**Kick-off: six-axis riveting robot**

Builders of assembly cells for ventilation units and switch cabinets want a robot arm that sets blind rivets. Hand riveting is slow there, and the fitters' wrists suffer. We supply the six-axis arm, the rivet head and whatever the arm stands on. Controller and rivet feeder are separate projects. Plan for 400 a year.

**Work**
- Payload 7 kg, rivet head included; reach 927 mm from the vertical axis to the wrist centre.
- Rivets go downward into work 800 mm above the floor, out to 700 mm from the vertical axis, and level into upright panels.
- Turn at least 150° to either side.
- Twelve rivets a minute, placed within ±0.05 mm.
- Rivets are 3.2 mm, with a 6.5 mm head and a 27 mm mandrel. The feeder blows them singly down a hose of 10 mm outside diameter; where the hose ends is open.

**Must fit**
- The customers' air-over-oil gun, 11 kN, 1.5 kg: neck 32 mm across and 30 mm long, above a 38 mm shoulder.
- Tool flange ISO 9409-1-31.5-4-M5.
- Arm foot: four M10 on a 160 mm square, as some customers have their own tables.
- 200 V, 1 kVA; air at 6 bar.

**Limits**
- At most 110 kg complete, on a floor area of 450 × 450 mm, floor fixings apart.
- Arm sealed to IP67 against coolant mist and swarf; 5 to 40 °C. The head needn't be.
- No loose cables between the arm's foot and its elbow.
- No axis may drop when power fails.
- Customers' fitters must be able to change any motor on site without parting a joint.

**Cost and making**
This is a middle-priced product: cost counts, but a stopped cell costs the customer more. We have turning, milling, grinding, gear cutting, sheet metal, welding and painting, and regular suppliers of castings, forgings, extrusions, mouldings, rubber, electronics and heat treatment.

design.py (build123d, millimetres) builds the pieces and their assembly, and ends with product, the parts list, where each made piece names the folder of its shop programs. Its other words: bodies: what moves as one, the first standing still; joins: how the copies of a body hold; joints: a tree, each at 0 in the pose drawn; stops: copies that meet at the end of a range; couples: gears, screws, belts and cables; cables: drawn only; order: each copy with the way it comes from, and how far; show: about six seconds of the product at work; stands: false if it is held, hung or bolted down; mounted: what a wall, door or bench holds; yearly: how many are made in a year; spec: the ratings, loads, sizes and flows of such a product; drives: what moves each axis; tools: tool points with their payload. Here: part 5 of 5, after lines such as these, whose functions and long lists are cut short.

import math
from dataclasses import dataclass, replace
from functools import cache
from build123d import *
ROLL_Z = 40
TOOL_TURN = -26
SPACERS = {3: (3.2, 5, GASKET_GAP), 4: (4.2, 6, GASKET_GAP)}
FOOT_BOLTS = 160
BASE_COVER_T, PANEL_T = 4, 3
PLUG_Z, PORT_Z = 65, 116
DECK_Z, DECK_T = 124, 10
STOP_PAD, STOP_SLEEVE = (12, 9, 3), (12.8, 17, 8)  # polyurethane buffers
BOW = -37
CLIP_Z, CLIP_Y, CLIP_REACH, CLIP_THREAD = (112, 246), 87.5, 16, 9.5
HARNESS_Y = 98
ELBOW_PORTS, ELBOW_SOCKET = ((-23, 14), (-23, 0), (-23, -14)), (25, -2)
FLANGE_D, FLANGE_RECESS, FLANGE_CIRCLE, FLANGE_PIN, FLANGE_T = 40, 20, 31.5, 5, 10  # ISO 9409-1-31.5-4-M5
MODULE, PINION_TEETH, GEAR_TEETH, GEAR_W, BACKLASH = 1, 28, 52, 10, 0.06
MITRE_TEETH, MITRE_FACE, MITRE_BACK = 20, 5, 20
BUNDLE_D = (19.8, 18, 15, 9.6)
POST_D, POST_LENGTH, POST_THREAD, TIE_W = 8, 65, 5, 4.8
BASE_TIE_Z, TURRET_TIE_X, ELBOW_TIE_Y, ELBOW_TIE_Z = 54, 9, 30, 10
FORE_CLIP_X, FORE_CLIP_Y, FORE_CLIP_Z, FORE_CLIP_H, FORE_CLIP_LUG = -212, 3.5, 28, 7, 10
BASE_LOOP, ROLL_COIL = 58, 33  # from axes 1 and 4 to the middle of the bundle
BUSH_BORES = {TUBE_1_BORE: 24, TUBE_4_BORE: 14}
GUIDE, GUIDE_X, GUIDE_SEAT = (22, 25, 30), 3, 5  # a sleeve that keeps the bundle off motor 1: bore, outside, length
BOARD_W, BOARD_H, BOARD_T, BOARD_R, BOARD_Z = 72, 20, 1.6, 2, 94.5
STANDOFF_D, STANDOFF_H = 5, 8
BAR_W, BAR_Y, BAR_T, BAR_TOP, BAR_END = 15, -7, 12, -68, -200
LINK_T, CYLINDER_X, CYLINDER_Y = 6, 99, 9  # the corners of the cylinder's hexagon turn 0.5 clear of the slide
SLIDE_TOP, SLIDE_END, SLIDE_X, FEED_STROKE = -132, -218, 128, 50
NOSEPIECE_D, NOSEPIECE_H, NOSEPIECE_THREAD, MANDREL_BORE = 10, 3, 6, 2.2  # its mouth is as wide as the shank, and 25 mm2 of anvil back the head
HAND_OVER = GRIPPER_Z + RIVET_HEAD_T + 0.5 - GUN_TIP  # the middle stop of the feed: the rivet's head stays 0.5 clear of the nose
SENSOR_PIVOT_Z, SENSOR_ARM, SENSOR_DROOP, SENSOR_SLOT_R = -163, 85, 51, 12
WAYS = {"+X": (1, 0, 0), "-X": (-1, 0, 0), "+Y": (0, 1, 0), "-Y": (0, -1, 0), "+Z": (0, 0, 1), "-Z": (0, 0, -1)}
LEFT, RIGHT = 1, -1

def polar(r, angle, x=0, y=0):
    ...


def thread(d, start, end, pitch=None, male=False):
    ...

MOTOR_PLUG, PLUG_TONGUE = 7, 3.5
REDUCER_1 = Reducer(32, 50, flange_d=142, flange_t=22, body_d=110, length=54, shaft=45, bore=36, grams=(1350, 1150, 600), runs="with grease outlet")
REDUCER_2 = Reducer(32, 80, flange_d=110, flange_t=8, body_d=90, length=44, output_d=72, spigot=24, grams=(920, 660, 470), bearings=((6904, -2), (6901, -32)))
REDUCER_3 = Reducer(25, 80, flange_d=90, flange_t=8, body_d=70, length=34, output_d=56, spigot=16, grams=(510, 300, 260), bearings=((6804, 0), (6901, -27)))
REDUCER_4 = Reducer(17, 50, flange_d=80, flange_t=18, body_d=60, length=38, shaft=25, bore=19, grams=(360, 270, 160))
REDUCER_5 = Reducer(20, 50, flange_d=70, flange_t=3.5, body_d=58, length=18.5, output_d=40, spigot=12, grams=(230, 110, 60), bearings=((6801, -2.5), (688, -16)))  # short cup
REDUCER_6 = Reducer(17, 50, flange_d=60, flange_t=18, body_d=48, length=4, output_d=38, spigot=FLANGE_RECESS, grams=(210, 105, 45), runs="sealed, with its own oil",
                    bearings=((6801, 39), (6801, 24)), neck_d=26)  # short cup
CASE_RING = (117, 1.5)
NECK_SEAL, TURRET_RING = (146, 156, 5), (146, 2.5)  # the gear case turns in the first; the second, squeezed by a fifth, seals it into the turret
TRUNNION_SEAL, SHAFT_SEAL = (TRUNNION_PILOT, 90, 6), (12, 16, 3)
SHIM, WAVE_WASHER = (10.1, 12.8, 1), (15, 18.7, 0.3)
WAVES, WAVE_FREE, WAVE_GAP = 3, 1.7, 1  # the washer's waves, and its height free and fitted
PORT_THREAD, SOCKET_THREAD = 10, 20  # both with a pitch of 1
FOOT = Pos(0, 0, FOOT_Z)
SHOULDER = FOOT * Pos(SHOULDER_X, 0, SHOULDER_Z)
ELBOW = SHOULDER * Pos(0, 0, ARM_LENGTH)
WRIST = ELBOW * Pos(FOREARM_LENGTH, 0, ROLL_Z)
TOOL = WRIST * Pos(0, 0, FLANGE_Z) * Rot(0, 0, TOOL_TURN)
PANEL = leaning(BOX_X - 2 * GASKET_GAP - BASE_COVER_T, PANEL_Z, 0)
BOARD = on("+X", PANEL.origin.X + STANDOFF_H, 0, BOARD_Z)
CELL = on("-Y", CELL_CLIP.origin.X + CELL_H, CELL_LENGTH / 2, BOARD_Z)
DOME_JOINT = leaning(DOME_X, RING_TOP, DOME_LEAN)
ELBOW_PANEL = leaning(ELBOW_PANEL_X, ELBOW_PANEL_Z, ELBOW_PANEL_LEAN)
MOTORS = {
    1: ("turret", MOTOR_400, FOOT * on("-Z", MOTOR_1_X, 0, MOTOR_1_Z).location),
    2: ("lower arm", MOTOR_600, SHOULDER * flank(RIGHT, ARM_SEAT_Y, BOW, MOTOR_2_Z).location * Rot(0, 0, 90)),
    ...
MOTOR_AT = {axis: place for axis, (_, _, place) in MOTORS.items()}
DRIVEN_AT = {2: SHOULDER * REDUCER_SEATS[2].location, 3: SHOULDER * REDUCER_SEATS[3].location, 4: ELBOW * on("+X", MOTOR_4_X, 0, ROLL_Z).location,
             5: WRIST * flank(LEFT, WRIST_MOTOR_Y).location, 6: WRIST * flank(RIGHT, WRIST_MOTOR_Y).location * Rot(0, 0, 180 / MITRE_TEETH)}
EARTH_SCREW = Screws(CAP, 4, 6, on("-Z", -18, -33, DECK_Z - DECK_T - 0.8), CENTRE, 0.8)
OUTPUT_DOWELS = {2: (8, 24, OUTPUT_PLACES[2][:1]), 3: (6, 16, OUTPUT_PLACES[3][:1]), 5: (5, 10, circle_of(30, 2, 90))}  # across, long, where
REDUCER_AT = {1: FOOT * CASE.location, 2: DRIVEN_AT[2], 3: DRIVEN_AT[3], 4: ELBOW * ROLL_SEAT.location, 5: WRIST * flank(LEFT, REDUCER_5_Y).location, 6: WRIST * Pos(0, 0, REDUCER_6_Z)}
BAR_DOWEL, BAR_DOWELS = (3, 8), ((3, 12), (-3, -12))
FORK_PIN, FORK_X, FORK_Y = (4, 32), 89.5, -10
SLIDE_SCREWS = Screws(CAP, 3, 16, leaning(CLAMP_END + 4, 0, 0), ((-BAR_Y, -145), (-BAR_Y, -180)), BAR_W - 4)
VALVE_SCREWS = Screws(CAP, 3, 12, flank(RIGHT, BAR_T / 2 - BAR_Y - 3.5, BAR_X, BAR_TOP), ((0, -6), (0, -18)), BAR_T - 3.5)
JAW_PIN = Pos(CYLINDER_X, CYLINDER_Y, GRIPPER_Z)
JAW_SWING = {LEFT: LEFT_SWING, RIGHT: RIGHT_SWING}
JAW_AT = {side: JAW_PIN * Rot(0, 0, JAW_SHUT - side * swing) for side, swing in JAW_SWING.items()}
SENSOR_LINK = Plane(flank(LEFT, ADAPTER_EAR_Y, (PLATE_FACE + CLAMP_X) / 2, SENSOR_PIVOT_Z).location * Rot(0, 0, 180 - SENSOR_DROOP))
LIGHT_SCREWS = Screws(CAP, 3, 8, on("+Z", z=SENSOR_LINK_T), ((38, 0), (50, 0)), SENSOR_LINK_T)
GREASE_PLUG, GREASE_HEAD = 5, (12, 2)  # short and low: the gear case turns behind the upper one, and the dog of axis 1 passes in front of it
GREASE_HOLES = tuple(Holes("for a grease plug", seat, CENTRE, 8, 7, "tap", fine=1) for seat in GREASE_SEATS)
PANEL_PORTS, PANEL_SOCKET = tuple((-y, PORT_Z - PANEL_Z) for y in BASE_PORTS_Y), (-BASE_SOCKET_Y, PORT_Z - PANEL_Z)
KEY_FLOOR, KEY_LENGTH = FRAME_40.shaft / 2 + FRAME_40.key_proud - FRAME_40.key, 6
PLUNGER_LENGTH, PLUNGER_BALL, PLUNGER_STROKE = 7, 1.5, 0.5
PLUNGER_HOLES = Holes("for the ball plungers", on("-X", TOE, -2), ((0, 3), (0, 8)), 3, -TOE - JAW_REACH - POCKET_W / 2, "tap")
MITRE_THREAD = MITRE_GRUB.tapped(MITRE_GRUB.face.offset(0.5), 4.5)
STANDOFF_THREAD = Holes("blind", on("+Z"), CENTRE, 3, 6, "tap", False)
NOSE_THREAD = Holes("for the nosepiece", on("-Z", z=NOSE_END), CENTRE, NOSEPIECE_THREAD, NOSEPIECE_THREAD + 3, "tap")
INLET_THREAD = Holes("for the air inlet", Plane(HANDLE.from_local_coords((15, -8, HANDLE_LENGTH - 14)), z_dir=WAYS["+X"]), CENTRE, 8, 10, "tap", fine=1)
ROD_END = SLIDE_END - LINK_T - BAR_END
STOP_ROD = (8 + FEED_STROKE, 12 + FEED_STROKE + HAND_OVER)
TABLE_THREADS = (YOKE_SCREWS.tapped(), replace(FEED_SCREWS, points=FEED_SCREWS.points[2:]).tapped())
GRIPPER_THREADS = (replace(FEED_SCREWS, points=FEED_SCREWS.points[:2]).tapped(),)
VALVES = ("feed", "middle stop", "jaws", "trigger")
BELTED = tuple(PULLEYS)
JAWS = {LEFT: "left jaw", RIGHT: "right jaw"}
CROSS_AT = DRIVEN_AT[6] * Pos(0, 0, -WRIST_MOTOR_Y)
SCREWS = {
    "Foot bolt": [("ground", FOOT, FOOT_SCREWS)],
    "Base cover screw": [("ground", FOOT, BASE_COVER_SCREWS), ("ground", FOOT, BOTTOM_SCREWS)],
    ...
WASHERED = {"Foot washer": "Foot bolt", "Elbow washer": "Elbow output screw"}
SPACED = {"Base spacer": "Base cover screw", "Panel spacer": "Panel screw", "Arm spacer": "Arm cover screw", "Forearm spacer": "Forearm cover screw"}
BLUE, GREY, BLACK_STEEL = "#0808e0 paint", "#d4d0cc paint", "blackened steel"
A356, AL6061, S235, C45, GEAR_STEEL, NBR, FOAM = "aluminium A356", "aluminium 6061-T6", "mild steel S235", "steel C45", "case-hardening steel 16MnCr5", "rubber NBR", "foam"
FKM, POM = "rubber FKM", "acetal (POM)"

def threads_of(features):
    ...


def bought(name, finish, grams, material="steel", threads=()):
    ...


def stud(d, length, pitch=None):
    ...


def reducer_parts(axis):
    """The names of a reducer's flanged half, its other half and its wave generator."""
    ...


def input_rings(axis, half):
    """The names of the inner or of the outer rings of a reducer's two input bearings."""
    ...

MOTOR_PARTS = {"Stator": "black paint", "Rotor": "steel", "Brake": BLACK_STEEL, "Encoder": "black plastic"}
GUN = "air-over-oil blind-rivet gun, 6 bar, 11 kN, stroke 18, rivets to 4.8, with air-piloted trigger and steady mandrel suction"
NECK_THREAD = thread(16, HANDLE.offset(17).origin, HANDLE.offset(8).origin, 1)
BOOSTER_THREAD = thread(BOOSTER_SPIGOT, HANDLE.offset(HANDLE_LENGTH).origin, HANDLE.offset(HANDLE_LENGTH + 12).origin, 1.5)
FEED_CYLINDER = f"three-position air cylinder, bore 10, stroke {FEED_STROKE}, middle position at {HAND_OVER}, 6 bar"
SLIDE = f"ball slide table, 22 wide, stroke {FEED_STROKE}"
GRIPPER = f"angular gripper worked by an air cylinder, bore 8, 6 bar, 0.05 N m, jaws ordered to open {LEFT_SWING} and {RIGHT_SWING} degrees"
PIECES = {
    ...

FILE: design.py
    **{name: bought("spacer ring {} x {} x {}".format(*SPACERS[SCREWS[bolt][0][2].d]), "stainless steel", 0.1, "stainless steel") for name, bolt in SPACED.items()},
    "Trunnion bearing inner": bought("ball bearing 6812-2RS C3, 60 x 78 x 10", "steel", 40),
    "Trunnion bearing outer": bought("ball bearing 6812-2RS C3, 60 x 78 x 10", "steel", 65),
    "Wrist bearing inner": bought("ball bearing 6805-2RS C3, 25 x 37 x 7", "steel", 8),
    "Wrist bearing outer": bought("ball bearing 6805-2RS C3, 25 x 37 x 7", "steel", 14),
    "Shaft bearing inner": bought("ball bearing 6800-2Z C3, 10 x 19 x 5", "steel", 2),
    "Shaft bearing outer": bought("ball bearing 6800-2Z C3, 10 x 19 x 5", "steel", 3.5),
    "Shaft seal": bought("lip seal {} x {} x {} FKM".format(*SHAFT_SEAL), "brown rubber", 0.6, FKM),
    "Wave washer": {**bought(f"wave washer for a 19 mm bearing, {WAVE_WASHER[2]} thick, {WAVES} waves, {WAVE_FREE} high when free, 39 N at {WAVE_GAP}", "steel", 0.2, "spring steel"), "flexible": True},
    "Mitre gear": bought(f"spiral mitre gear of a matched pair, module {MODULE}, {MITRE_TEETH} teeth, hardened, bore 8", "steel", 16, threads=MITRE_THREAD.threads()),
    "Key": bought(f"parallel key DIN 6885 A 2 x 2 x {KEY_LENGTH}", "steel", 0.2),
    "Shim": bought("shim washer 10 x 13 x 1", "steel", 0.4),
    "Case O-ring": {"bought": "ORING {}x{}".format(*CASE_RING)},
    "Foot dowel": {"bought": "ISO2338 6x16"},
    "Tool dowel": {"bought": "ISO2338 5x10"},
    "Bar dowel": {"bought": "ISO2338 {}x{}".format(*BAR_DOWEL)},
    "Fork pin": {"bought": "ISO2338 {}x{}".format(*FORK_PIN)},
    **{name: {"bought": "ISO2338 {}x{}".format(*OUTPUT_DOWELS[axis])} for axis, name in ((2, "Shoulder dowel"), (3, "Elbow dowel"), (5, "Bend dowel"))},
    "Standoff": bought(f"tapped weld stud ISO 13918 IT {STANDOFF_D} x {STANDOFF_H}, M3", "steel", 0.9, threads=STANDOFF_THREAD.threads()),
    "Turret O-ring": {"bought": "ORING {}x{}".format(*TURRET_RING)},
    "Neck seal": bought("lip seal {} x {} x {} NBR".format(*NECK_SEAL), "black rubber", 25, NBR),
    "Stop pad": bought("polyurethane buffer pad {} x {} x {}, 95 Shore A".format(*STOP_PAD), "black rubber", 0.4, "TPU"),
    "Stop sleeve": bought("polyurethane buffer sleeve {} x {} x {}, 95 Shore A".format(*STOP_SLEEVE), "black rubber", 1, "TPU"),
    "Trunnion seal": bought("lip seal {} x {} x {} NBR".format(*TRUNNION_SEAL), "black rubber", 22, NBR),
    "Dome bead": bought("bead of silicone liquid gasket", "black rubber", 1, "silicone"),
    **{name: bought(f"flanged plain bush {bore} x {d} x 10", "white plastic", grams, POM) for name, (d, bore), grams in zip(("Base bush", "Roll bush"), BUSH_BORES.items(), (2, 1))},
    "Guide sleeve": bought("plain bush {} x {} x {}".format(*GUIDE), "white plastic", 5, POM),
    "Earth lug": bought("ring terminal M4, 1.5 mm2", "tin", 1, "copper"),
    **{name: bought(f"rubber-lined P-clip DIN 3016, {d} x 10", "zinc steel", 7) for name, d in zip(("Harness clip", "Upper harness clip", "Forearm clip"), map(round, BUNDLE_D[1:]))},
    "Harness post": bought(f"round spacer post {POST_D} x {POST_LENGTH} with an M{POST_THREAD} stud", "zinc steel", 27, threads=stud(POST_THREAD, POST_D)),
    **{name: bought(f"cable tie {TIE_W} x 160", "black plastic", 1, "PA6") for name in ("Base tie", "Turret tie", "Elbow tie")},
    "Base post": bought(f"plain weld stud ISO 13918, {POST_D} x {POST_LENGTH}", "steel", 26),
    "Cell clip": bought("nylon clip for round parts of 14 mm", "black plastic", 1.2, "PA6"),
    "Cell": bought("primary lithium cell ER14505, 3.6 V 2.4 Ah, with lead and plug", "purple plastic", 18),
    "Main connector": bought("modular heavy-duty connector, 12 poles 250 V 16 A and 60 poles 250 V 5 A, with earth contact and cover", BLUE, 260, "aluminium"),
    "Power plug": bought("keyed motor plug, 6 poles, 250 V 15 A, for 0.75 mm2", "orange plastic", 4, "PBT-GF30"),
    "Wrist power plug": bought("keyed motor plug, 6 poles, 250 V 3 A", "orange plastic", 2, "PBT-GF30"),
    "Encoder plug": bought("keyed encoder plug, 7 poles, 30 V 1 A", "green plastic", 2, "PBT-GF30"),
    "User socket": bought("circular socket, 17 poles, 60 V 2 A, IP67, with cap", "#06068c paint", 22, "zinc", stud(SOCKET_THREAD, 7, 1)),
    "Air inlet": bought("bulkhead air fitting M10 x 1 for 4 mm tube", BLUE, 14, "brass", stud(PORT_THREAD, 6, 1)),
    "Air outlet": bought("push-in air fitting M10 x 1 for 4 mm tube", "#04044a paint", 8, "brass", stud(PORT_THREAD, 6, 1)),
    "Port plug": bought("hexagon plug M10 x 1", "#04044a paint", 9, "brass", stud(PORT_THREAD, 6, 1)),

    "Grease plug": bought(f"flanged screw plug M8 x 1, {GREASE_PLUG} long, precoated with thread sealant", "#06068c paint", 3, threads=stud(8, GREASE_PLUG, 1)),
    "Eye plug": bought("flanged screw plug M10", "#06068c paint", 10, threads=stud(10, 8)),
    "Gun body": bought(GUN, "aluminium", 620, "aluminium", [NECK_THREAD, *NOSE_THREAD.threads()]),
    "Nosepiece": bought(f"hardened nosepiece M{NOSEPIECE_THREAD}, bore {MANDREL_BORE}", "steel", 3, threads=stud(NOSEPIECE_THREAD, NOSEPIECE_THREAD + 1)),
    "Gun collar": bought(GUN, "#85853f paint", 30, "aluminium"),
    "Gun neck": bought(GUN, "#0606b4 paint", 330, "aluminium", [{**end, "male": True} for end in (NECK_THREAD, BOOSTER_THREAD)] + INLET_THREAD.threads()),
    "Gun inlet": bought("hose nipple M8 x 1", "aluminium", 3, "aluminium", stud(INLET_THREAD.d, 8, 1)),
    "Gun booster": bought(GUN, "#262626 paint", 520, "aluminium", [BOOSTER_THREAD]),
    "Feed cylinder": bought(FEED_CYLINDER, "stainless steel", 35, threads=stud(8, 8, 1)),
    "Piston rod": bought(FEED_CYLINDER, "chrome", 7, threads=[thread(4, (0, 0, ROD_END + 12), (0, 0, ROD_END), male=True)]),
    "Stop piston": bought(FEED_CYLINDER, "chrome", 4),
    "Ball plunger": bought(f"light ball plunger M3 x {PLUNGER_LENGTH}, stroke {PLUNGER_STROKE}, 0.3 to 0.6 N, with a nylon thread lock patch", "stainless steel", 0.3, "stainless steel", stud(PLUNGER_HOLES.d, PLUNGER_LENGTH)),
    "Rod nut": {"bought": "ISO4032 M4"},
    "Slide base": bought(SLIDE, BLACK_STEEL, 70, threads=SLIDE_SCREWS.tapped(through=7.5).threads()),
    "Slide table": bought(SLIDE, "aluminium", 65, "aluminium", threads_of(TABLE_THREADS)),
    "Gripper": bought(GRIPPER, "aluminium", 25, "aluminium", threads_of(GRIPPER_THREADS)),
    **{name: bought(GRIPPER, "#6e4c34 paint", 10) for name in ("Left jaw", "Right jaw")},
    "Sensor": bought("vision sensor 24 V 2 W, rivet present", "#a4a6c2 paint", 60, "aluminium", [thread(8, (SENSOR_ARM, 0, 0), (SENSOR_ARM, 0, 14), male=True)]),
    "Sensor nut": bought("knurled nut M8, 24 across", BLACK_STEEL, 25, threads=[thread(8, (0, 0, 0), (0, 0, 10))]),
    "Feed valve": bought(f"manifold of {len(VALVES)} miniature 5/2 solenoid valves, each 24 V 0.5 W, 6 bar", "dark grey plastic", 40, "aluminium", VALVE_SCREWS.tapped().threads()),
    "Spot light": bought("LED spot light 24 V 1 W", "aluminium", 20, "aluminium", LIGHT_SCREWS.tapped().threads()),
}


# ---------------------------------------------------------------- bodies


def copies(name, *numbers):
    return [f"{name}-{n}" for n in numbers]


def first(*names):
    return [f"{name}-1" for name in names]


def screw_set(name, k=0):
    before = sum(len(joint.points) for _, _, joint in SCREWS[name][:k])
    return copies(name, *range(before + 1, before + 1 + len(SCREWS[name][k][2].points)))


def ring_set(name, k=0):
    """The washers or spacers that go with a set of screws."""
    bolt = {**WASHERED, **SPACED}[name]
    return [copy.replace(bolt, name) for copy in screw_set(bolt, k)]


def motor_copies(axis):
    """Stator, rotor, brake and encoder."""
    motor = MOTORS[axis][1]
    number = sum(MOTORS[other][1] is motor for other in range(1, axis + 1))
    return [f"{part} {motor.watts} W-{number}" for part in MOTOR_PARTS]


def motor_plugs(axis):
    return [f"{name}-{sum(name in MOTORS[other][1].plugs for other in range(1, axis + 1))}" for name in MOTORS[axis][1].plugs]


ROTOR_FITTINGS = {1: ["Pinion-1", "Pinion cap-1"], 2: ["Wide pulley-1", "Large cap-1"], 3: ["Large pulley-1", "Large cap-2"],
                  4: ["Pulley 26-1", "Small cap-5"], 5: ["Pulley 18-1", "Small cap-1"], 6: ["Pulley 22-1", "Small cap-2"]}
DRIVEN_FITTINGS = {2: ["Shoulder pulley-1", "Shoulder cap-1"], 3: ["Large pulley-2", "Large cap-3"], 4: ["Roll pulley-1"], 5: ["Pulley 26-2", "Small cap-3"], 6: ["Pulley 18-2", "Small cap-4"]}
LOOSE_RIMS = {"Wide pulley-1": "Wide pulley rim-1", "Shoulder pulley-1": "Shoulder pulley rim-1"}
MOTOR_PLATES = {2: "Large motor plate-1", 3: "Large motor plate-2", 4: "Small motor plate-1", 5: "Small motor plate-2", 6: "Small motor plate-3"}
GUN_PARTS = first("Gun body", "Gun collar", "Gun neck", "Gun booster")

BODIES = {
    "ground": first("Floor plate", "Base", "Axis 1 circular spline"),
    "turret": [*first("Turret", "Dome cover", "Dome gasket", "Gear case", "Guide sleeve", "Case O-ring", "Turret O-ring", "Axis 1 seal", "Axis 2 seal", "Axis 1 flexspline", "Axis 2 flexspline", "Shoulder dowel", "Output ring",
                      "Trunnion bearing outer", "Trunnion seal", "Dome bead", "Harness post", "Turret tie"), *copies("Stop pad", 1, 2), *copies("Motor strap", 1, 2)],
    "lower arm": [*first("Lower arm", "Left arm cover", "Right arm cover", "Axis 2 circular spline", "Axis 3 circular spline", "Harness clip", "Upper harness clip"),
                  *(c for name in ("Arm gasket", "Trunnion", "Trunnion bearing inner", "Stop sleeve") for c in copies(name, 1, 2))],
    "elbow": [*first("Elbow", "Elbow cover", "Elbow gasket", "Eye plug", "Axis 3 seal", "Axis 4 seal", "Axis 3 flexspline", "Elbow dowel", "Axis 4 circular spline", "Port plug", "Elbow tie"),
              "Trunnion bearing outer-2", "Trunnion seal-2", "User socket-2", "Harness post-2", *copies("Air outlet", 1, 2)],
    "forearm": [*first("Forearm", "Roll cable tube", "Forearm clip", "Bearing cap", "Wrist bearing outer", "Axis 4 flexspline", "Axis 5 circular spline"),
                *(c for name in ("Forearm cover", "Forearm gasket", "Roll bush") for c in copies(name, 1, 2))],
    "wrist": [*first("Wrist body", "Axis 6 seal", "Cartridge", "Shaft seal", "Wave washer", "Wrist bearing inner", "Axis 5 flexspline", "Axis 6 circular spline", "Axis 6 input seal"),
              *copies("Bend dowel", 1, 2), *copies("Axis 5 seal", 1, 2), *copies("Shaft bearing outer", 1, 2)],
    "flange": [*first("Flange", "Axis 6 flexspline", "Tool disc", "Tool dowel", "Tool rib", "Tool plate", "Adapter", "Gun clamp", "Clamp cap", "Feed bar", "Cylinder lug",
                      "Feed cylinder", "Slide base", "Feed valve", "Chute holder", "Chute", "Sensor link", "Sensor", "Sensor nut", "Spot light", "Nosepiece", "Gun inlet", "Fork pin"), *GUN_PARTS, *copies("Bar dowel", 1, 2)],
    "presenter": first("Slide table", "Piston rod", "Rod nut", "Rod yoke", "Feed plate", "Gripper"),
    "middle stop": first("Stop piston"),
    "left jaw": [*first("Left jaw", "Left finger"), *copies("Ball plunger", 1, 2)],
    "right jaw": first("Right jaw", "Right finger"),
    "cross shaft": [*first("Cross shaft", "Key"), "Mitre gear-2", *copies("Shim", 1, 2), *copies("Shaft bearing inner", 1, 2), *DRIVEN_FITTINGS[6]],
    **{f"input {axis}": [f"Axis {axis} wave generator-1", *fittings] for axis, fittings in {**DRIVEN_FITTINGS, 1: ["Centre gear-1"], 6: ["Mitre gear-1"]}.items()},
    **{f"rotor {axis}": [motor_copies(axis)[1], *fittings] for axis, fittings in ROTOR_FITTINGS.items()},
}
for axis, (link, _, _) in MOTORS.items():
    BODIES[link] += [c for c in motor_copies(axis) if not c.startswith("Rotor")] + motor_plugs(axis) + ([MOTOR_PLATES[axis], f"Axis {axis} belt-1"] if axis in BELTED else [])
for link, rim in zip(("rotor 2", "input 2"), LOOSE_RIMS.values()):
    BODIES[link].append(rim)
for axis, housings in {2: ("lower arm", "turret"), 3: ("lower arm", "elbow"), 5: ("forearm", "wrist"), 6: ("wrist", "wrist")}.items():
    BODIES[f"input {axis}"] += first(*input_rings(axis, "inner"))
    for link, name in zip(housings, input_rings(axis, "outer")):
        BODIES[link] += first(name)
for name, sets in SCREWS.items():
    for k, (link, _, _) in enumerate(sets):
        BODIES[link] += screw_set(name, k) + [c for rings, bolt in {**WASHERED, **SPACED}.items() if bolt == name for c in ring_set(rings, k)]


# ---------------------------------------------------------------- joints


def way_of(place, local=(0, 0, 1)):
    return [round(c, 6) for c in (place * Pos(*local)).position - place.position]


def spot(place, x=0, y=0, z=0):
    return (place * Pos(x, y, z)).position


def hinge(name, base, moves, place, axis=None, **more):
    return {"name": name, "type": "hinge", "on": base, "moves": moves, "at": spot(place), "axis": axis or way_of(place), **more}


BEND_POSE = -90
JOINTS = [
    hinge("turret", "ground", "turret", REDUCER_AT[1], range=[-170, 170]),
    hinge("shoulder", "turret", "lower arm", SHOULDER, WAYS["+Y"], range=[-65, 145]),
    hinge("elbow", "lower arm", "elbow", ELBOW, WAYS["-Y"], range=[-70, 190]),
    hinge("roll", "elbow", "forearm", REDUCER_AT[4], range=[-190, 190]),
    hinge("bend", "forearm", "wrist", WRIST, WAYS["-Y"], range=[-135 - BEND_POSE, 135 - BEND_POSE]),
    hinge("twist", "wrist", "flange", TOOL, range=[-360 - TOOL_TURN, 360 - TOOL_TURN]),
    {"name": "feed", "type": "slide", "on": "flange", "moves": "presenter", "at": spot(TOOL, CYLINDER_X, CYLINDER_Y, BAR_END), "axis": WAYS["-Z"], "range": [0, FEED_STROKE]},
    {"name": "middle stop", "type": "slide", "on": "flange", "moves": "middle stop", "at": spot(TOOL, CYLINDER_X, CYLINDER_Y, BAR_END + STOP_ROD[0]), "axis": WAYS["-Z"], "range": [0, HAND_OVER], "after": {"feed": FEED_STROKE}},
    *(hinge(link, "presenter", link, TOOL * JAW_PIN, [0, 0, side], range=[0, JAW_SWING[side]], after={"feed": FEED_STROKE}) for side, link in JAWS.items()),
    *(hinge(f"input {axis}", "wrist" if axis == 6 else link, f"input {axis}", REDUCER_AT[axis]) for axis, (link, _, _) in MOTORS.items()),
    hinge("cross shaft", "wrist", "cross shaft", DRIVEN_AT[6]),
    *(hinge(f"rotor {axis}", link, f"rotor {axis}", place) for axis, (link, _, place) in MOTORS.items()),
]
# For each axis: its joint, turns of the wave generator for one of the joint, rated and peak N m, degrees a second.
# Rated is no more than motor torque x overall ratio (95, 112, 80, 75, 72, 41) x 0.8; peak is the gear set's repeated peak.
# The seals and bearings of the hollow reducer 4 take 0.27 N m at its input: (0.477 x 1.5 - 0.27) x 50 leaves 22 N m, and 21 behind the lip seal.
# The controller sets the acceleration by the load, so that the bearing of reducer 4 carries 120 N m of tilt at most
AXES = {1: ("turret", -REDUCER_1.ratio - 1, 90, 281, 375), 2: ("shoulder", -REDUCER_2.ratio, 171, 395, 315), 3: ("elbow", -REDUCER_3.ratio, 81, 178, 410),
        4: ("roll", -REDUCER_4.ratio, 19, 44, 550), 5: ("bend", REDUCER_5.ratio, 18, 39, 550), 6: ("twist", -REDUCER_6.ratio, 10, 23, 1000)}
COUPLES = [
    *({"follows": f"input {axis}", "drive": joint, "ratio": ratio, "between": first(f"Axis {axis} wave generator", f"Axis {axis} {'circular spline' if axis < 3 else 'flexspline'}"), "unit": True}
      for axis, (joint, ratio, *_) in AXES.items()),
    {"follows": "rotor 1", "drive": "input 1", "ratio": GEAR_TEETH / PINION_TEETH, "between": ["Pinion-1", "Centre gear-1"]},
    # Bending the wrist also turns the mitre gears, and so the flange by 1/50 of the bend; the controller takes that out
    {"follows": "cross shaft", "drive": "input 6", "ratio": 1, "between": ["Mitre gear-2", "Mitre gear-1"]},
    *({"follows": f"rotor {axis}", "drive": "cross shaft" if axis == 6 else f"input {axis}", "between": [ROTOR_FITTINGS[axis][0], DRIVEN_FITTINGS[axis][0]], "belt": f"Axis {axis} belt-1"} for axis in BELTED),
]


# ---------------------------------------------------------------- harness

LEAD_BEND, PLUG_BACK = 30, PANEL.origin.X - PANEL_T + 14
# Each lead's diameter, and its place in each bundle that it runs in. The cores have thin ETFE insulation:
# 4 x 0.75 and 2 x 0.25 mm2 to motors 1 to 3, 6 x 0.25 to motors 4 to 6, three screened pairs of 0.1 to an encoder, 17 x 0.14 for the user.
LEADS = {
    "power 1": (5.5, (3.4, -6.3)),
    "encoder 1": (4, (7.1, -3.4)),
    "power 2": (5.5, (-2.1, -6.8), (0.4, -6.3)),
    "encoder 2": (4, (1.3, 7.8), (1.9, 6.8)),
    "power 3": (5.5, (-7.1, 0.5), (-6.3, -0.1)),
    "encoder 3": (4, (-6.5, -4.5), (-4.8, -5.2)),
    "power 4": (4, (4.9, 6.2), (5.3, 4.7), (3.2, 4.5)),
    "encoder 4": (4, (-3.2, -2.2), (-2.1, -2.3), (-3.5, -4.3)),
    "user": (5.5, (6.9, 1.8), (6.3, 0), (4.8, 0.1)),
    "air 1": (4, (-2.7, 7.4), (-2.1, 6.7), (-0.7, 5.5)),
    "air 2": (4, (3.6, -1.6), (4.9, -4.6), (3.3, -4.4)),
    "power 5": (4, (0, 0.2), (1.9, -1.8), (-0.1, -2.3), (1.5, -2.4)),
    "encoder 5": (4, (-2.4, 3.4), (-2, 1.9), (-3.5, -0.3), (-2.4, -1.5)),
    "power 6": (4, (1.7, 3.8), (1.9, 2.5), (0.3, 1.6), (2.4, 1.5)),
    "encoder 6": (4, (-6, 5.1), (-5.4, 4.5), (-4.2, 3.6), (-1.5, 2.4)),
}
# The corners of the harness, each with its link and bundle, both ways from the tube of axis 1.
# It is held once on each side of a joint (base tie, turret tie, two clips, elbow tie, forearm clip), and twists loose and greased between.
# The loop in the base and the coil in the forearm lie inside those lengths, and keep axes 1 and 4 under 360 degrees a metre.
IN_TUBE = ("ground", spot(FOOT, z=DECK_Z), 0)
LOOP = ((0, 0, 78), (0, BASE_LOOP, 78), (BASE_LOOP, BASE_LOOP, 32), (BASE_LOOP, -BASE_LOOP, 32), (-6, -BASE_LOOP, 32), (-6, 0, BASE_TIE_Z))
TO_BASE_TIE = [IN_TUBE, *(("ground", spot(FOOT, *p), 0) for p in (*LOOP, *((PANEL.origin.X + POST_LENGTH - back, 0, BASE_TIE_Z) for back in (TIE_W, 20))))]
TO_PLUG = [*TO_BASE_TIE, *(("ground", spot(FOOT, x, 0, PLUG_Z), 0) for x in (PLUG_BACK + 10, PLUG_BACK))]
TO_TURRET = [IN_TUBE, *(("turret", spot(FOOT, x, 0, z), 0) for x, z in ((0, 140), (GUIDE_X, 198), (GUIDE_X, 234), (TURRET_TIE_X, 258), (TURRET_TIE_X, 274)))]
TO_ARM = [*TO_TURRET[:-1], ("turret", spot(FOOT, TURRET_TIE_X, 0, 290), 1), ("turret", spot(SHOULDER), 1),
          *(("lower arm", spot(SHOULDER, x, HARNESS_Y, z), 1) for x, z in ((0, 0), (BOW, 78), (BOW, CLIP_Z[0])))]
TO_ELBOW = [*TO_ARM, *(("lower arm", spot(SHOULDER, BOW, HARNESS_Y, z), 2) for z in (238, 312)), ("lower arm", spot(ELBOW, -6, HARNESS_Y, ELBOW_TIE_Z), 2),
            *(("elbow", spot(ELBOW, x, ELBOW_TIE_Y, ELBOW_TIE_Z), 2) for x in (-6, -32, -58))]
# A loop under the elbow's roof lets its cover stand off by 100 while the leads are connected
TO_COVER = [*TO_ELBOW, *(("elbow", spot(ELBOW, *p), 2) for p in ((-58, 34, 70), (-2, 32, 74), (-2, -20, 70), (-36, -20, 62)))]
COIL = ((-334, 0, 0), (-318, -ROLL_COIL, 0), *((-305 + 11 * k, *polar(ROLL_COIL * math.sqrt(2), 135 - 90 * k)) for k in range(5)))
TO_FOREARM = [*TO_ELBOW, ("elbow", spot(ELBOW, -58, 0, ROLL_Z), 3),
              *(("forearm", spot(WRIST, *p), 3) for p in (*COIL, *((x, FORE_CLIP_Y + FORE_CLIP_H, FORE_CLIP_Z) for x in (-245, -194))))]


def strand(lead, trunk):
    """One lead's corners along a trunk of the harness."""
    ways = [(b[1] - a[1]).normalized() for a, b in zip(trunk, trunk[1:])]
    places, points = [trunk[0][1] + Vector(place) for place in LEADS[lead][1:]], []
    for (link, corner, bundle), way, onward in zip(trunk[1:], ways, ways[1:] + ways[-1:]):
        mitre = way + onward
        places = [point + way * ((corner - point).dot(mitre) / way.dot(mitre)) for point in places]
        points.append((link, places[bundle]))
    return points


def cable(points, finish, d):
    """A cable through corners, each bent as widely as the runs beside it allow."""
    runs = [b - a for (_, a), (_, b) in zip(points, points[1:])]
    turns = [0, *(math.tan(math.radians(a.get_angle(b)) / 2) for a, b in zip(runs, runs[1:])), 0]
    room = [(run.length - 1) / max(a + b, 0.01) for run, a, b in zip(runs, turns, turns[1:])]
    through = [[*points[0], runs[0].normalized()]]
    for k, (link, corner) in enumerate(points[1:-1]):
        back = min(LEAD_BEND, room[k], room[k + 1]) * turns[k + 1]
        ends = ((runs[k], -1), (runs[k + 1], 1)) if back > 1 else ((runs[k + 1], 0),)
        through += [[link, corner + run.normalized() * (side * back), run.normalized()] for run, side in ends]
    return {"d": d, "finish": finish, "through": [*through, [*points[-1], runs[-1].normalized()]]}


def motor_lead(axis, k):
    """From the main connector to a motor's power and brake socket (0) or encoder socket (1), with length to spare for unplugging."""
    link, motor, place = MOTORS[axis]
    lead = f"{('power', 'encoder')[k]} {axis}"
    points = strand(lead, TO_PLUG)[::-1] + strand(lead, (TO_TURRET, TO_ARM, TO_ARM, TO_ELBOW, TO_FOREARM, TO_FOREARM)[axis - 1])
    last, mouth, out = points[-1][1], spot(place * motor.socket(k).location, z=MOTOR_PLUG), Vector(way_of(place, (1, 0, 0)))
    if axis == 1:
        tail = [Vector(last.X, last.Y, mouth.Z)]
    elif axis == 2:
        tail = [Vector(last.X, last.Y, mouth.Z) + out * 28, mouth + out * 28]
    elif axis == 3:
        beside = mouth + Vector(0, 34.5, 0)
        tail = [Vector(last.X, last.Y, mouth.Z) - out * 18, beside - out * 18, beside + out * 18, mouth + out * 18]
    else:
        tail = [mouth + out * 16]
    return cable([*points, *((link, p) for p in (*tail, mouth))], ("orange rubber", "green rubber")[k], LEADS[lead][0])


def user_lead(lead, inlet, outlet, finish):
    """From the panel, over the cell and through the base tie, to the elbow's rear cover."""
    start, end = spot(FOOT * PANEL.location, *inlet, PANEL_T - 6.5), spot(ELBOW * ELBOW_PANEL.location, *outlet, -6.5)
    points = strand(lead, TO_BASE_TIE)[::-1] + strand(lead, TO_COVER)
    foot = points.pop(0)[1] - Vector(8, 0, 0)
    down = [start, start + Vector(10, 0, 0), Vector(foot.X + 3, start.Y, start.Z - 13), foot]
    return cable([*(("ground", p) for p in down), *points, ("elbow", spot(ELBOW * ELBOW_PANEL.location, *outlet, -28)), ("elbow", end)], finish, LEADS[lead][0])


def board_lead(socket, pin, end, into):
    (x, y), turned_by = BOARD_SOCKETS[socket]
    start = spot(FOOT * BOARD.location, *polar(2.5 * pin, turned_by, x, y), BOARD_T)
    return cable([("ground", p) for p in (start, start + Vector(31, 0, 0), end + Vector(into) * 21, end)], ("red plastic", "black plastic")[pin], 1.4)


BOARD_SOCKETS = {"J1": ((29.5, 5), 0), "J2": ((29.5, -4), 0), "J3": ((-29.5, 4), 180)}
EARTH = EARTH_SCREW.face.from_local_coords((-14, 0, 1.3))
SENSOR_AT = TOOL * SENSOR_LINK.location
CABLES = [
    *(motor_lead(axis, k) for axis in MOTORS for k in (0, 1)),
    user_lead("user", PANEL_SOCKET, ELBOW_SOCKET, "grey rubber"),
    *(user_lead(f"air {k + 1}", PANEL_PORTS[k], ELBOW_PORTS[k], "blue plastic") for k in (0, 1)),
    *(board_lead("J1", pin, spot(FOOT * CELL.location, 0, -3 * pin), WAYS["+Y"]) for pin in (0, 1)),
    *(board_lead("J3", pin, spot(FOOT, PLUG_BACK, -20 - 3 * pin, PLUG_Z + 12), WAYS["+X"]) for pin in (0, 1)),
    cable([("ground", spot(FOOT, *p)) for p in (EARTH, (-46, EARTH.Y, EARTH.Z), (-46, EARTH.Y, 90), (25, EARTH.Y, 90), (25, -24, PLUG_Z), (PLUG_BACK, -24, PLUG_Z))], "yellow plastic", 3),
    cable([("flange", spot(SENSOR_AT, SENSOR_ARM - 18, 8, -24)), ("flange", spot(SENSOR_AT, SENSOR_ARM - 27, 10, -24)), ("flange", spot(TOOL, -15, 7, -177))], "#b4b6cc plastic", 3),
]


# ---------------------------------------------------------------- order of assembly


def put(names, way=None, travel=0):
    names = [names] if isinstance(names, str) else names
    return {"put": names, "from": WAYS.get(way) if isinstance(way, str) else way, "travel": travel} if way else {"put": names}


def drive_in(name, k=0):
    _, place, joint = SCREWS[name][k]
    return put(screw_set(name, k), way_of(place * joint.face.location), joint.length + 2)


def group(name, *steps):
    return {"group": name, "steps": list(steps)}


def bearing(name, number=1):
    return [f"{name} bearing {part}-{number}" for part in ("inner", "outer")]


def reducer(axis):
    return first(*reducer_parts(axis), *input_rings(axis, "inner"), *input_rings(axis, "outer"), *["Axis 6 input seal"] * (axis == 6))


def fit_pulley(fittings, place, name, k):
    return [*(put(part, way_of(place), 30) for part in fittings), drive_in(name, k)]


def belt_drive(axis):
    """The motor gets its plate and pulley aside and goes in; the belt is slipped on before the caps, and the motor pulled tight. Motor 4 takes its belt in with it."""
    size, k, ends = ("Large", axis - 2, (axis - 1, axis + 1)) if axis < 4 else ("Small", axis - 4, (axis - 4, axis - 2))
    out, end_screw = way_of(MOTOR_AT[axis]), f"{size} end screw"
    driving, driven = ([put(part, out, 30) for part in (LOOSE_RIMS.get(wheel), wheel) if part] for wheel in (ROTOR_FITTINGS[axis][0], DRIVEN_FITTINGS[axis][0]))
    aside = [put(motor_copies(axis)), put(MOTOR_PLATES[axis], out, 30), drive_in(f"{size} motor screw", k), *driving]
    belted = [put(f"Axis {axis} belt-1", out, 30), *fit_pulley(ROTOR_FITTINGS[axis][1:], MOTOR_AT[axis], end_screw, ends[0])]
    if axis == 4:
        steps = [group("motor 4", *aside, *belted), put("@motor 4", "-X", 180)]
    else:
        steps = [group(f"motor {axis}", *aside), put(f"@motor {axis}", out, 180), *driven, *belted, *fit_pulley(DRIVEN_FITTINGS[axis][1:], DRIVEN_AT[axis], end_screw, ends[1])]
    return [*steps, drive_in(f"{size} plate screw", k)]


def soft_gasket(gasket, spacer, k, way):
    """A foam gasket gets its spacers aside, and carries them in."""
    name = gasket.lower().replace("-", " ")
    return [group(name, put(gasket), put(ring_set(spacer, k), way, 5)), put(f"@{name}", way, 30)]


def long_cover(link, k, cover):
    way = ("+Y", "-Y")[k]
    return [*soft_gasket(f"{link} gasket-{k + 1}", f"{link} spacer", k, way), put(cover, way, 30), drive_in(f"{link} cover screw", k)]


# From each motor's sockets to the nearest open cover
PLUG_PATHS = {1: [[5, 0, 0], [0, 0, 20], [-90, 0, 0]], 2: [[0, 0, 6], [0, 70, 0]], 3: [[0, 0, 6], [0, 110, 0]],
              4: [[0, 0, 6], [-50, 0, 0]], 5: [[0, 0, 10], [0, -40, 0]], 6: [[0, 0, 10], [0, 40, 0]]}
OUTWARD, INWARD, TOOL_LEFT, TOOL_RIGHT = (way_of(TOOL, WAYS[way]) for way in ("+X", "-X", "+Y", "-Y"))
ORDER = [
    put("Floor plate-1"), put("Column-1", "+Z", 40), put(copies("Gusset", 1, 2, 3, 4), "+Z", 320), put("Top plate-1", "+Z", 40), put(copies("Foot dowel", 1, 2), "+Z", 20),
    group("motor 1", put(motor_copies(1)), put(copies("Motor strap", 1, 2), "-Z", 40), drive_in("Large motor screw", 2), *fit_pulley(ROTOR_FITTINGS[1], MOTOR_AT[1], "Large end screw", 0)),
    group("drive 1", put(reducer(1)), drive_in("Case plug", 1), put("Centre gear-1", "+Z", 20), drive_in("Gear screw")),
    group("turret casting", put("Turret-1"), put("Shoulder dowel-1", "-Y", 50)),
    group("turret", put("Gear case-1"), put("Turret O-ring-1", "+Z", 12), drive_in("Case plug"), put("Axis 1 seal-1", "-Z", 40), put("Case O-ring-1", "-Z", 10), put("@drive 1", "-Z", 40), drive_in("Case screw"),
          put(first("Guide sleeve", "Harness post"), "+Z", 10), put("@motor 1", "+Z", 80), drive_in("Turret motor screw"),
          put("@turret casting", "+Z", 150), drive_in("Ring screw"), drive_in("Strap screw"), drive_in("Strap screw", 1),
          put("Stop pad-1", "+Y", 90), put("Stop pad-2", "-Y", 90), put("Axis 2 seal-1", "-Y", 30), put(bearing("Trunnion"), "+Y", 30), put("Trunnion seal-1", "+Y", 30)),
    group("bottom plate", put("Bottom plate-1"), *soft_gasket("Bottom gasket-1", "Base spacer", 1, "+Z")),
    group("base", put("Base-1"), put("Neck seal-1", "+Z", 25), *(put(f"Grease plug-{n}", list(hole.face.z_dir), 10) for n, hole in enumerate(GREASE_HOLES, 1)),
          put("@turret", "+Z", 90), drive_in("Deck screw"), put("Base cable tube-1", "-Z", 210), drive_in("Tube screw"),
          put(first("Base bush", "Earth lug"), "-Z", 130), drive_in("Earth screw"), put("@bottom plate", "-Z", 40), drive_in("Base cover screw", 1)),
    put("@base", "+Z", 20), put(ring_set("Foot washer"), "+Z", 20), drive_in("Foot bolt"),

    group("lower arm", put("Lower arm-1"), drive_in("Stop screw"), put(copies("Stop sleeve", 1, 2), "+Y", 12)),
    put("@lower arm", "+Z", 140),
    put(reducer(2), "-Y", 80), drive_in("Shoulder flange screw"), put("Output ring-1", "+Y", 140), put(screw_set("Shoulder output screw"), "+Y", 150),
    put("Trunnion-1", "+Y", 50), drive_in("Trunnion screw"),

    # The pilots of the wrist, the flange, the trunnions and the reducers go in with liquid gasket
    group("drive 6", put(reducer(6)), put("Mitre gear-1", "+Z", 20), drive_in("Gear set screw")),
    group("wrist", put("Wrist body-1"), put(copies("Bend dowel", 1, 2), "+Y", 25), put("Axis 5 seal-1", "+Y", 15), put("Axis 5 seal-2", "-Y", 15), drive_in("Wrist oil plug")),
    group("cross shaft", put("Cross shaft-1"), put(bearing("Shaft"), "+Y", 20), put("Shim-2", "+Y", 15), put("Mitre gear-2", "+Y", 20), drive_in("Gear set screw", 1)),
    group("cartridge", put("Cartridge-1"), put("Shaft seal-1", "+Y", 15), put("@cross shaft", "+Y", 40), put("Wave washer-1", "-Y", 15), put(bearing("Shaft", 2), "-Y", 15),
          put("Shim-1", "-Y", 15), put("Key-1", way_of(CROSS_AT, WAYS["+X"]), 30)),
    group("bearing cap", put("Bearing cap-1"), put(bearing("Wrist"), "+Y", 15)),
    group("forearm", put("Forearm-1"), drive_in("Blanking plug"), put("@wrist", "+X", 100), put(reducer(5), "+Y", 40), drive_in("Cheek screw"), drive_in("Bend output screw"),
          put("@drive 6", "-Z", 80), drive_in("Head screw"), put("Flange-1", "-Z", 20), drive_in("Flange screw"), put("Axis 6 seal-1", "-Z", 20),
          put("@cartridge", "-Y", 50), drive_in("Cartridge screw"), put("@bearing cap", "-Y", 25), drive_in("Cheek screw", 1),
          put("Roll cable tube-1", "-X", 20), {"put": ["Roll bush-1"], "path": [[20, 0, 0], [145, 0, -10], [0, 70, 0]]}, put(reducer(4), "-X", 80), drive_in("Roll flange screw"),
          put("Roll pulley-1", "-X", 30), drive_in("Pulley set screw"), drive_in("Pulley set screw", 1), put("Roll bush-2", "-X", 15)),
    group("elbow", put("Elbow-1"), put("Elbow dowel-1", "-Y", 35), put("Axis 3 seal-1", "-Y", 20), put("Axis 4 seal-1", "+X", 20),
          put(bearing("Trunnion", 2), "+Y", 30), put("Trunnion seal-2", "+Y", 20), put("Eye plug-1", "+Z", 15)),
    put("@elbow", "+Z", 130),
    put(reducer(3), "-Y", 70), drive_in("Elbow flange screw"), put(ring_set("Elbow washer"), "+Y", 20), drive_in("Elbow output screw"), put("Trunnion-2", "+Y", 50), drive_in("Trunnion screw", 1),
    put("@forearm", "+X", 80), drive_in("Roll hub screw"), put("Harness post-2", "-X", 10),

    *(step for axis in BELTED for step in belt_drive(axis)),
    *soft_gasket("Base gasket-1", "Base spacer", 0, "-X"), put("Base cover-1", "-X", 20), drive_in("Base cover screw"), *soft_gasket("Panel gasket-1", "Panel spacer", 0, "-X"),

    # The harness is drawn in by the window of the base cover, its bare crimped contacts in a pulling sock; every bush is 2 or more wider than the bundle.
    # Then the contacts are latched into their plugs, at the open covers, and the clips and ties are closed round it.
    *({"put": motor_plugs(axis), "path": path} for axis, path in PLUG_PATHS.items()),
    {"put": ["Forearm clip-1"], "path": [[0, 3, 0], [12, 0, -14], [0, 70, 0]]}, drive_in("Clip screw", 1),
    put(first("Harness clip", "Upper harness clip"), "+Y", 20), drive_in("Clip screw"),
    {"put": first("Turret tie", "Elbow tie"), "in_place": "tied"},

    group("panel", put("Panel-1"), put([*copies("Standoff", 1, 2, 3), "Base post-1"], "+X", 12), put("Main connector-1", "-X", 25), drive_in("Plug screw"), put([*copies("Air inlet", 1, 2), "User socket-1"], "-X", 50),
          put("Backup board-1", "+X", 10), drive_in("Board screw"), put("Cell clip-1", "+X", 20), drive_in("Cell screw"), put("Cell-1", "+Y", 90), {"put": ["Base tie-1"], "in_place": "tied"}),
    put("@panel", "-X", 90), drive_in("Panel screw"),
    put("Dome gasket-1", list(DOME_JOINT.z_dir), 80), put("Dome cover-1", list(DOME_JOINT.z_dir), 80), drive_in("Lower dome screw"), drive_in("Upper dome screw"),
    {"put": ["Dome bead-1"], "in_place": "poured"},
    *long_cover("Arm", 0, "Left arm cover-1"), *long_cover("Arm", 1, "Right arm cover-1"),
    group("elbow cover", put("Elbow cover-1"), put([*copies("Air outlet", 1, 2), "Port plug-1", "User socket-2"], list(ELBOW_PANEL.z_dir), 20)),
    put("Elbow gasket-1", "-X", 50), put("@elbow cover", "-X", 50), drive_in("Elbow cover screw"),
    *long_cover("Forearm", 0, "Forearm cover-1"), drive_in("Pad plug"), *long_cover("Forearm", 1, "Forearm cover-2"), drive_in("Pad plug", 1),

    group("bracket", put("Tool plate-1"), put("Tool rib-1", INWARD, 20), drive_in("Rib screw", 1), put("Tool disc-1", "+Z", 20), drive_in("Bracket screw"), drive_in("Rib screw"), put("Tool dowel-1", "+Z", 15)),
    put("@bracket", "-Z", 20), drive_in("Disc screw"),
    group("chute", put("Chute holder-1"), put("Chute-1", "+Z", 35)),
    group("clamp cap", put("Clamp cap-1"), put(copies("Bar dowel", 1, 2), OUTWARD, 10)),
    group("gun", put("Gun clamp-1"), put(GUN_PARTS, OUTWARD, 40), put("Nosepiece-1", "-Z", 12), put("Gun inlet-1", OUTWARD, 12),
          put("@clamp cap", OUTWARD, 40), drive_in("Clamp screw"), put("@chute", "-Z", 55)),
    put("Adapter-1", OUTWARD, 20), put("@gun", OUTWARD, 30), drive_in("Adapter screw"),
    group("gripper", put(first("Gripper", "Left jaw", "Right jaw")), put(first("Left finger", "Right finger"), "-Z", 30), drive_in("Presenter screw", 1), drive_in("Presenter screw", 2),
          put(copies("Ball plunger", 1, 2), way_of(TOOL * JAW_AT[LEFT], WAYS["-X"]), 10)),
    group("lug", put("Cylinder lug-1"), put("Fork pin-1", "-Z", 10)),

    group("presenter", put("Feed bar-1"), put("@lug", "-Z", 30), drive_in("Lug screw"), put(first("Feed cylinder", "Piston rod", "Stop piston"), "+Z", 170),
          put(first("Slide base", "Slide table"), OUTWARD, 20), drive_in("Slide screw"), put("Rod nut-1", "-Z", 15), put("Rod yoke-1", "-Z", 20), drive_in("Lug screw", 1),
          put("Feed plate-1", OUTWARD, 20), put("@gripper", "-Z", 40), drive_in("Presenter screw"),
          put("Feed valve-1", TOOL_LEFT, 20), drive_in("Valve screw")),
    put("@presenter", OUTWARD, 60), drive_in("Clamp screw", 1), drive_in("Holder set screw"),
    group("sensor", put("Sensor link-1"), put(first("Sensor", "Spot light"), TOOL_RIGHT, 20), put("Sensor nut-1", TOOL_LEFT, 15), drive_in("Light screw")),
    put("@sensor", TOOL_LEFT, 60), drive_in("Pivot screw"),
]




def pose(turret, shoulder, elbow, seconds, roll=0, bend=None, twist=0):
    """Without a bend, the gun stays upright."""
    return {"move": {"turret": turret, "shoulder": shoulder, "elbow": elbow, "roll": roll, "bend": shoulder - elbow if bend is None else bend, "twist": twist}, "seconds": seconds}


# Down from the chute, in under the nose, up to the middle stop (the gun's suction then draws the rivet home), out, and up clear of the work
SHUT = {link: JAW_SWING[side] for side, link in JAWS.items()}
FEED = [{"move": move, "seconds": 0.2} for move in ({"feed": FEED_STROKE}, {**SHUT, "middle stop": HAND_OVER}, {"feed": HAND_OVER}, dict.fromkeys(SHUT, 0), {"feed": 0, "middle stop": 0})]
SHOW = [*FEED, pose(-90, 30, -5, 1, twist=60), pose(-90, 37, -6, 0.3, twist=60), pose(-90, 30, -5, 0.3, twist=60),
        *FEED, pose(76, 5, -15, 1.3, 85, 15, -90), pose(82, 5, -15, 0.3, 85, 9, -90), pose(76, 5, -15, 0.3, 85, 15, -90), pose(0, 0, 0, 1)]

product = {
    "name": "Six-axis riveting robot, 7 kg, 927 mm, on a pedestal",
    "yearly": 400,
    "pieces": PIECES,
    "bodies": BODIES,
    "joins": [
        # MAG fillet welds
        ["Column-1", "Floor plate-1", "weld"], ["Top plate-1", "Column-1", "weld"],
        *([gusset, other, "weld"] for gusset in copies("Gusset", 1, 2, 3, 4) for other in first("Column", "Floor plate")),
        *([pin, "Top plate-1", "press"] for pin in copies("Foot dowel", 1, 2)),
        *([post, "Panel-1", "weld"] for post in (*copies("Standoff", 1, 2, 3), "Base post-1")),  # by capacitor discharge, which leaves the front unmarked
        ["Shoulder dowel-1", "Turret-1", "press"], ["Elbow dowel-1", "Elbow-1", "press"], *([pin, "Wrist body-1", "press"] for pin in copies("Bend dowel", 1, 2)),
        *([f"Axis {axis} seal-1", housing, "press"] for axis, housing in enumerate(first("Gear case", "Turret", "Elbow", "Elbow", "Wrist body", "Wrist body"), 1)),
        *([f"Trunnion {part}-{n}", housing, "press"] for n, housing in enumerate(first("Turret", "Elbow"), 1) for part in ("bearing outer", "seal")),
        ["Neck seal-1", "Base-1", "press"], ["Axis 5 seal-2", "Wrist body-1", "press"], ["Shaft seal-1", "Cartridge-1", "press"],
        *([f"Stop sleeve-{n}", f"Stop screw-{n}", "press"] for n in (1, 2)), *([part, "Turret-1", "glue"] for part in copies("Stop pad", 1, 2)),
        ["Base tie-1", "Base post-1", "tie"], ["Turret tie-1", "Harness post-1", "tie"], ["Elbow tie-1", "Harness post-2", "tie"],
        ["Base bush-1", "Base cable tube-1", "press"], ["Guide sleeve-1", "Gear case-1", "press"], *([bush, "Roll cable tube-1", "press"] for bush in copies("Roll bush", 1, 2)),
        ["Dome bead-1", "Turret-1", "glue"],  # it sticks as it cures, and is laid anew when the cover has been off
        ["Wrist bearing outer-1", "Bearing cap-1", "press"],
        *([f"Shaft bearing inner-{n}", "Cross shaft-1", "press"] for n in (1, 2)),
        ["Roll cable tube-1", "Forearm-1", "press"], ["Tool dowel-1", "Tool disc-1", "press"], ["Chute-1", "Chute holder-1", "press"],
        *([pin, "Clamp cap-1", "press"] for pin in copies("Bar dowel", 1, 2)), ["Fork pin-1", "Cylinder lug-1", "press"],
        *([plug, socket, "press"] for axis in MOTORS for plug, socket in zip(motor_plugs(axis), motor_copies(axis)[2:])),  # they latch
        ["Cell-1", "Cell clip-1", "clamp"], *([half, "Gun body-1", "clamp"] for half in first("Gun clamp", "Clamp cap")),
    ],
    "joints": JOINTS,
    "stops": [{"joint": joint, "at": at, "between": first(piston, "Feed cylinder")} for joint, piston, stroke in (("feed", "Piston rod", FEED_STROKE), ("middle stop", "Stop piston", HAND_OVER)) for at in (0, stroke)],
    "couples": COUPLES,
    "drives": [*({"joint": joint, "by": motor_copies(axis)[:2], "rated": rated, "peak": peak, "speed": speed, "brake": True, **({"with": "bend"} if axis == 6 else {})}
                 for axis, (joint, _, rated, peak, speed) in AXES.items()),
               *({"joint": joint, "by": first("Feed cylinder", piston), "rated": 39, "peak": 47, "speed": 300} for joint, piston in (("feed", "Piston rod"), ("middle stop", "Stop piston"))),
               # One piston in the gripper works both jaws together
               *({"joint": link, "by": first("Gripper", link.capitalize()), "rated": 0.05, "peak": 0.05, "speed": 360} for link in JAWS.values())],
    "tools": [{"on": "Flange-1", "at": spot(TOOL), "payload_kg": 7}],  # the arm's rating: the rivet head takes 3 kg of it
    # The controller has a cabinet of its own, 200 to 230 V, 1 kVA; the first three rails come in by the main connector.
    #   200 V three-phase, one amplifier an axis: 8.5 A peak to motors 1 and 3 and 14 A to motor 2 by nine 16 A poles, 3 A to motors 4 to 6 by nine 5 A poles; the orange leads
    #   24 V, 2 A, one brake output an axis: 12 poles, and two more cores of the orange leads
    #   5 V, 1 A, and serial data, one encoder input an axis: 24 poles, and the green leads
    #   24 V, 2 A, user wires (grey) and 6 bar air (blue), from the panel to the elbow, for the valves, sensor and light of the rivet head
    #   3.6 V, 0.2 mA, from the cell through the backup board to the main connector, where it joins the green leads
    #   Earth, from the main connector to a screw of its own in the base (yellow), and by the orange leads to each motor and the link that it is bolted to
    # The stop buttons are on cabinet and pendant: their two channels cut the amplifiers and the brake supply, so that all brakes close.
    # The dress pack from the elbow to the rivet head (air hoses, leads, rivet and mandrel hoses) and the rivet feeder belong to the cell
    "cables": CABLES,
    "order": ORDER,
    "show": SHOW,
    "stands": False,
    "mounted": ["Floor plate-1"],  # held down by four toe clamps on floor anchors
    "spec": {"grams": 93000, "volts": 200, "watts": 1000, "ip": 67, "mates": [["Flange-1", f"PCD {FLANGE_CIRCLE}"], ["Base-1", f"holes {FOOT_BOLTS}"]],
             "flows": [{"of": "air", "bar": 6, "in": spot(FOOT * PANEL.location, *inlet, PANEL_T + 3), "out": spot(ELBOW * ELBOW_PANEL.location, *outlet, 5), "bore": 2.5} for inlet, outlet in zip(PANEL_PORTS, ELBOW_PORTS)]},
}
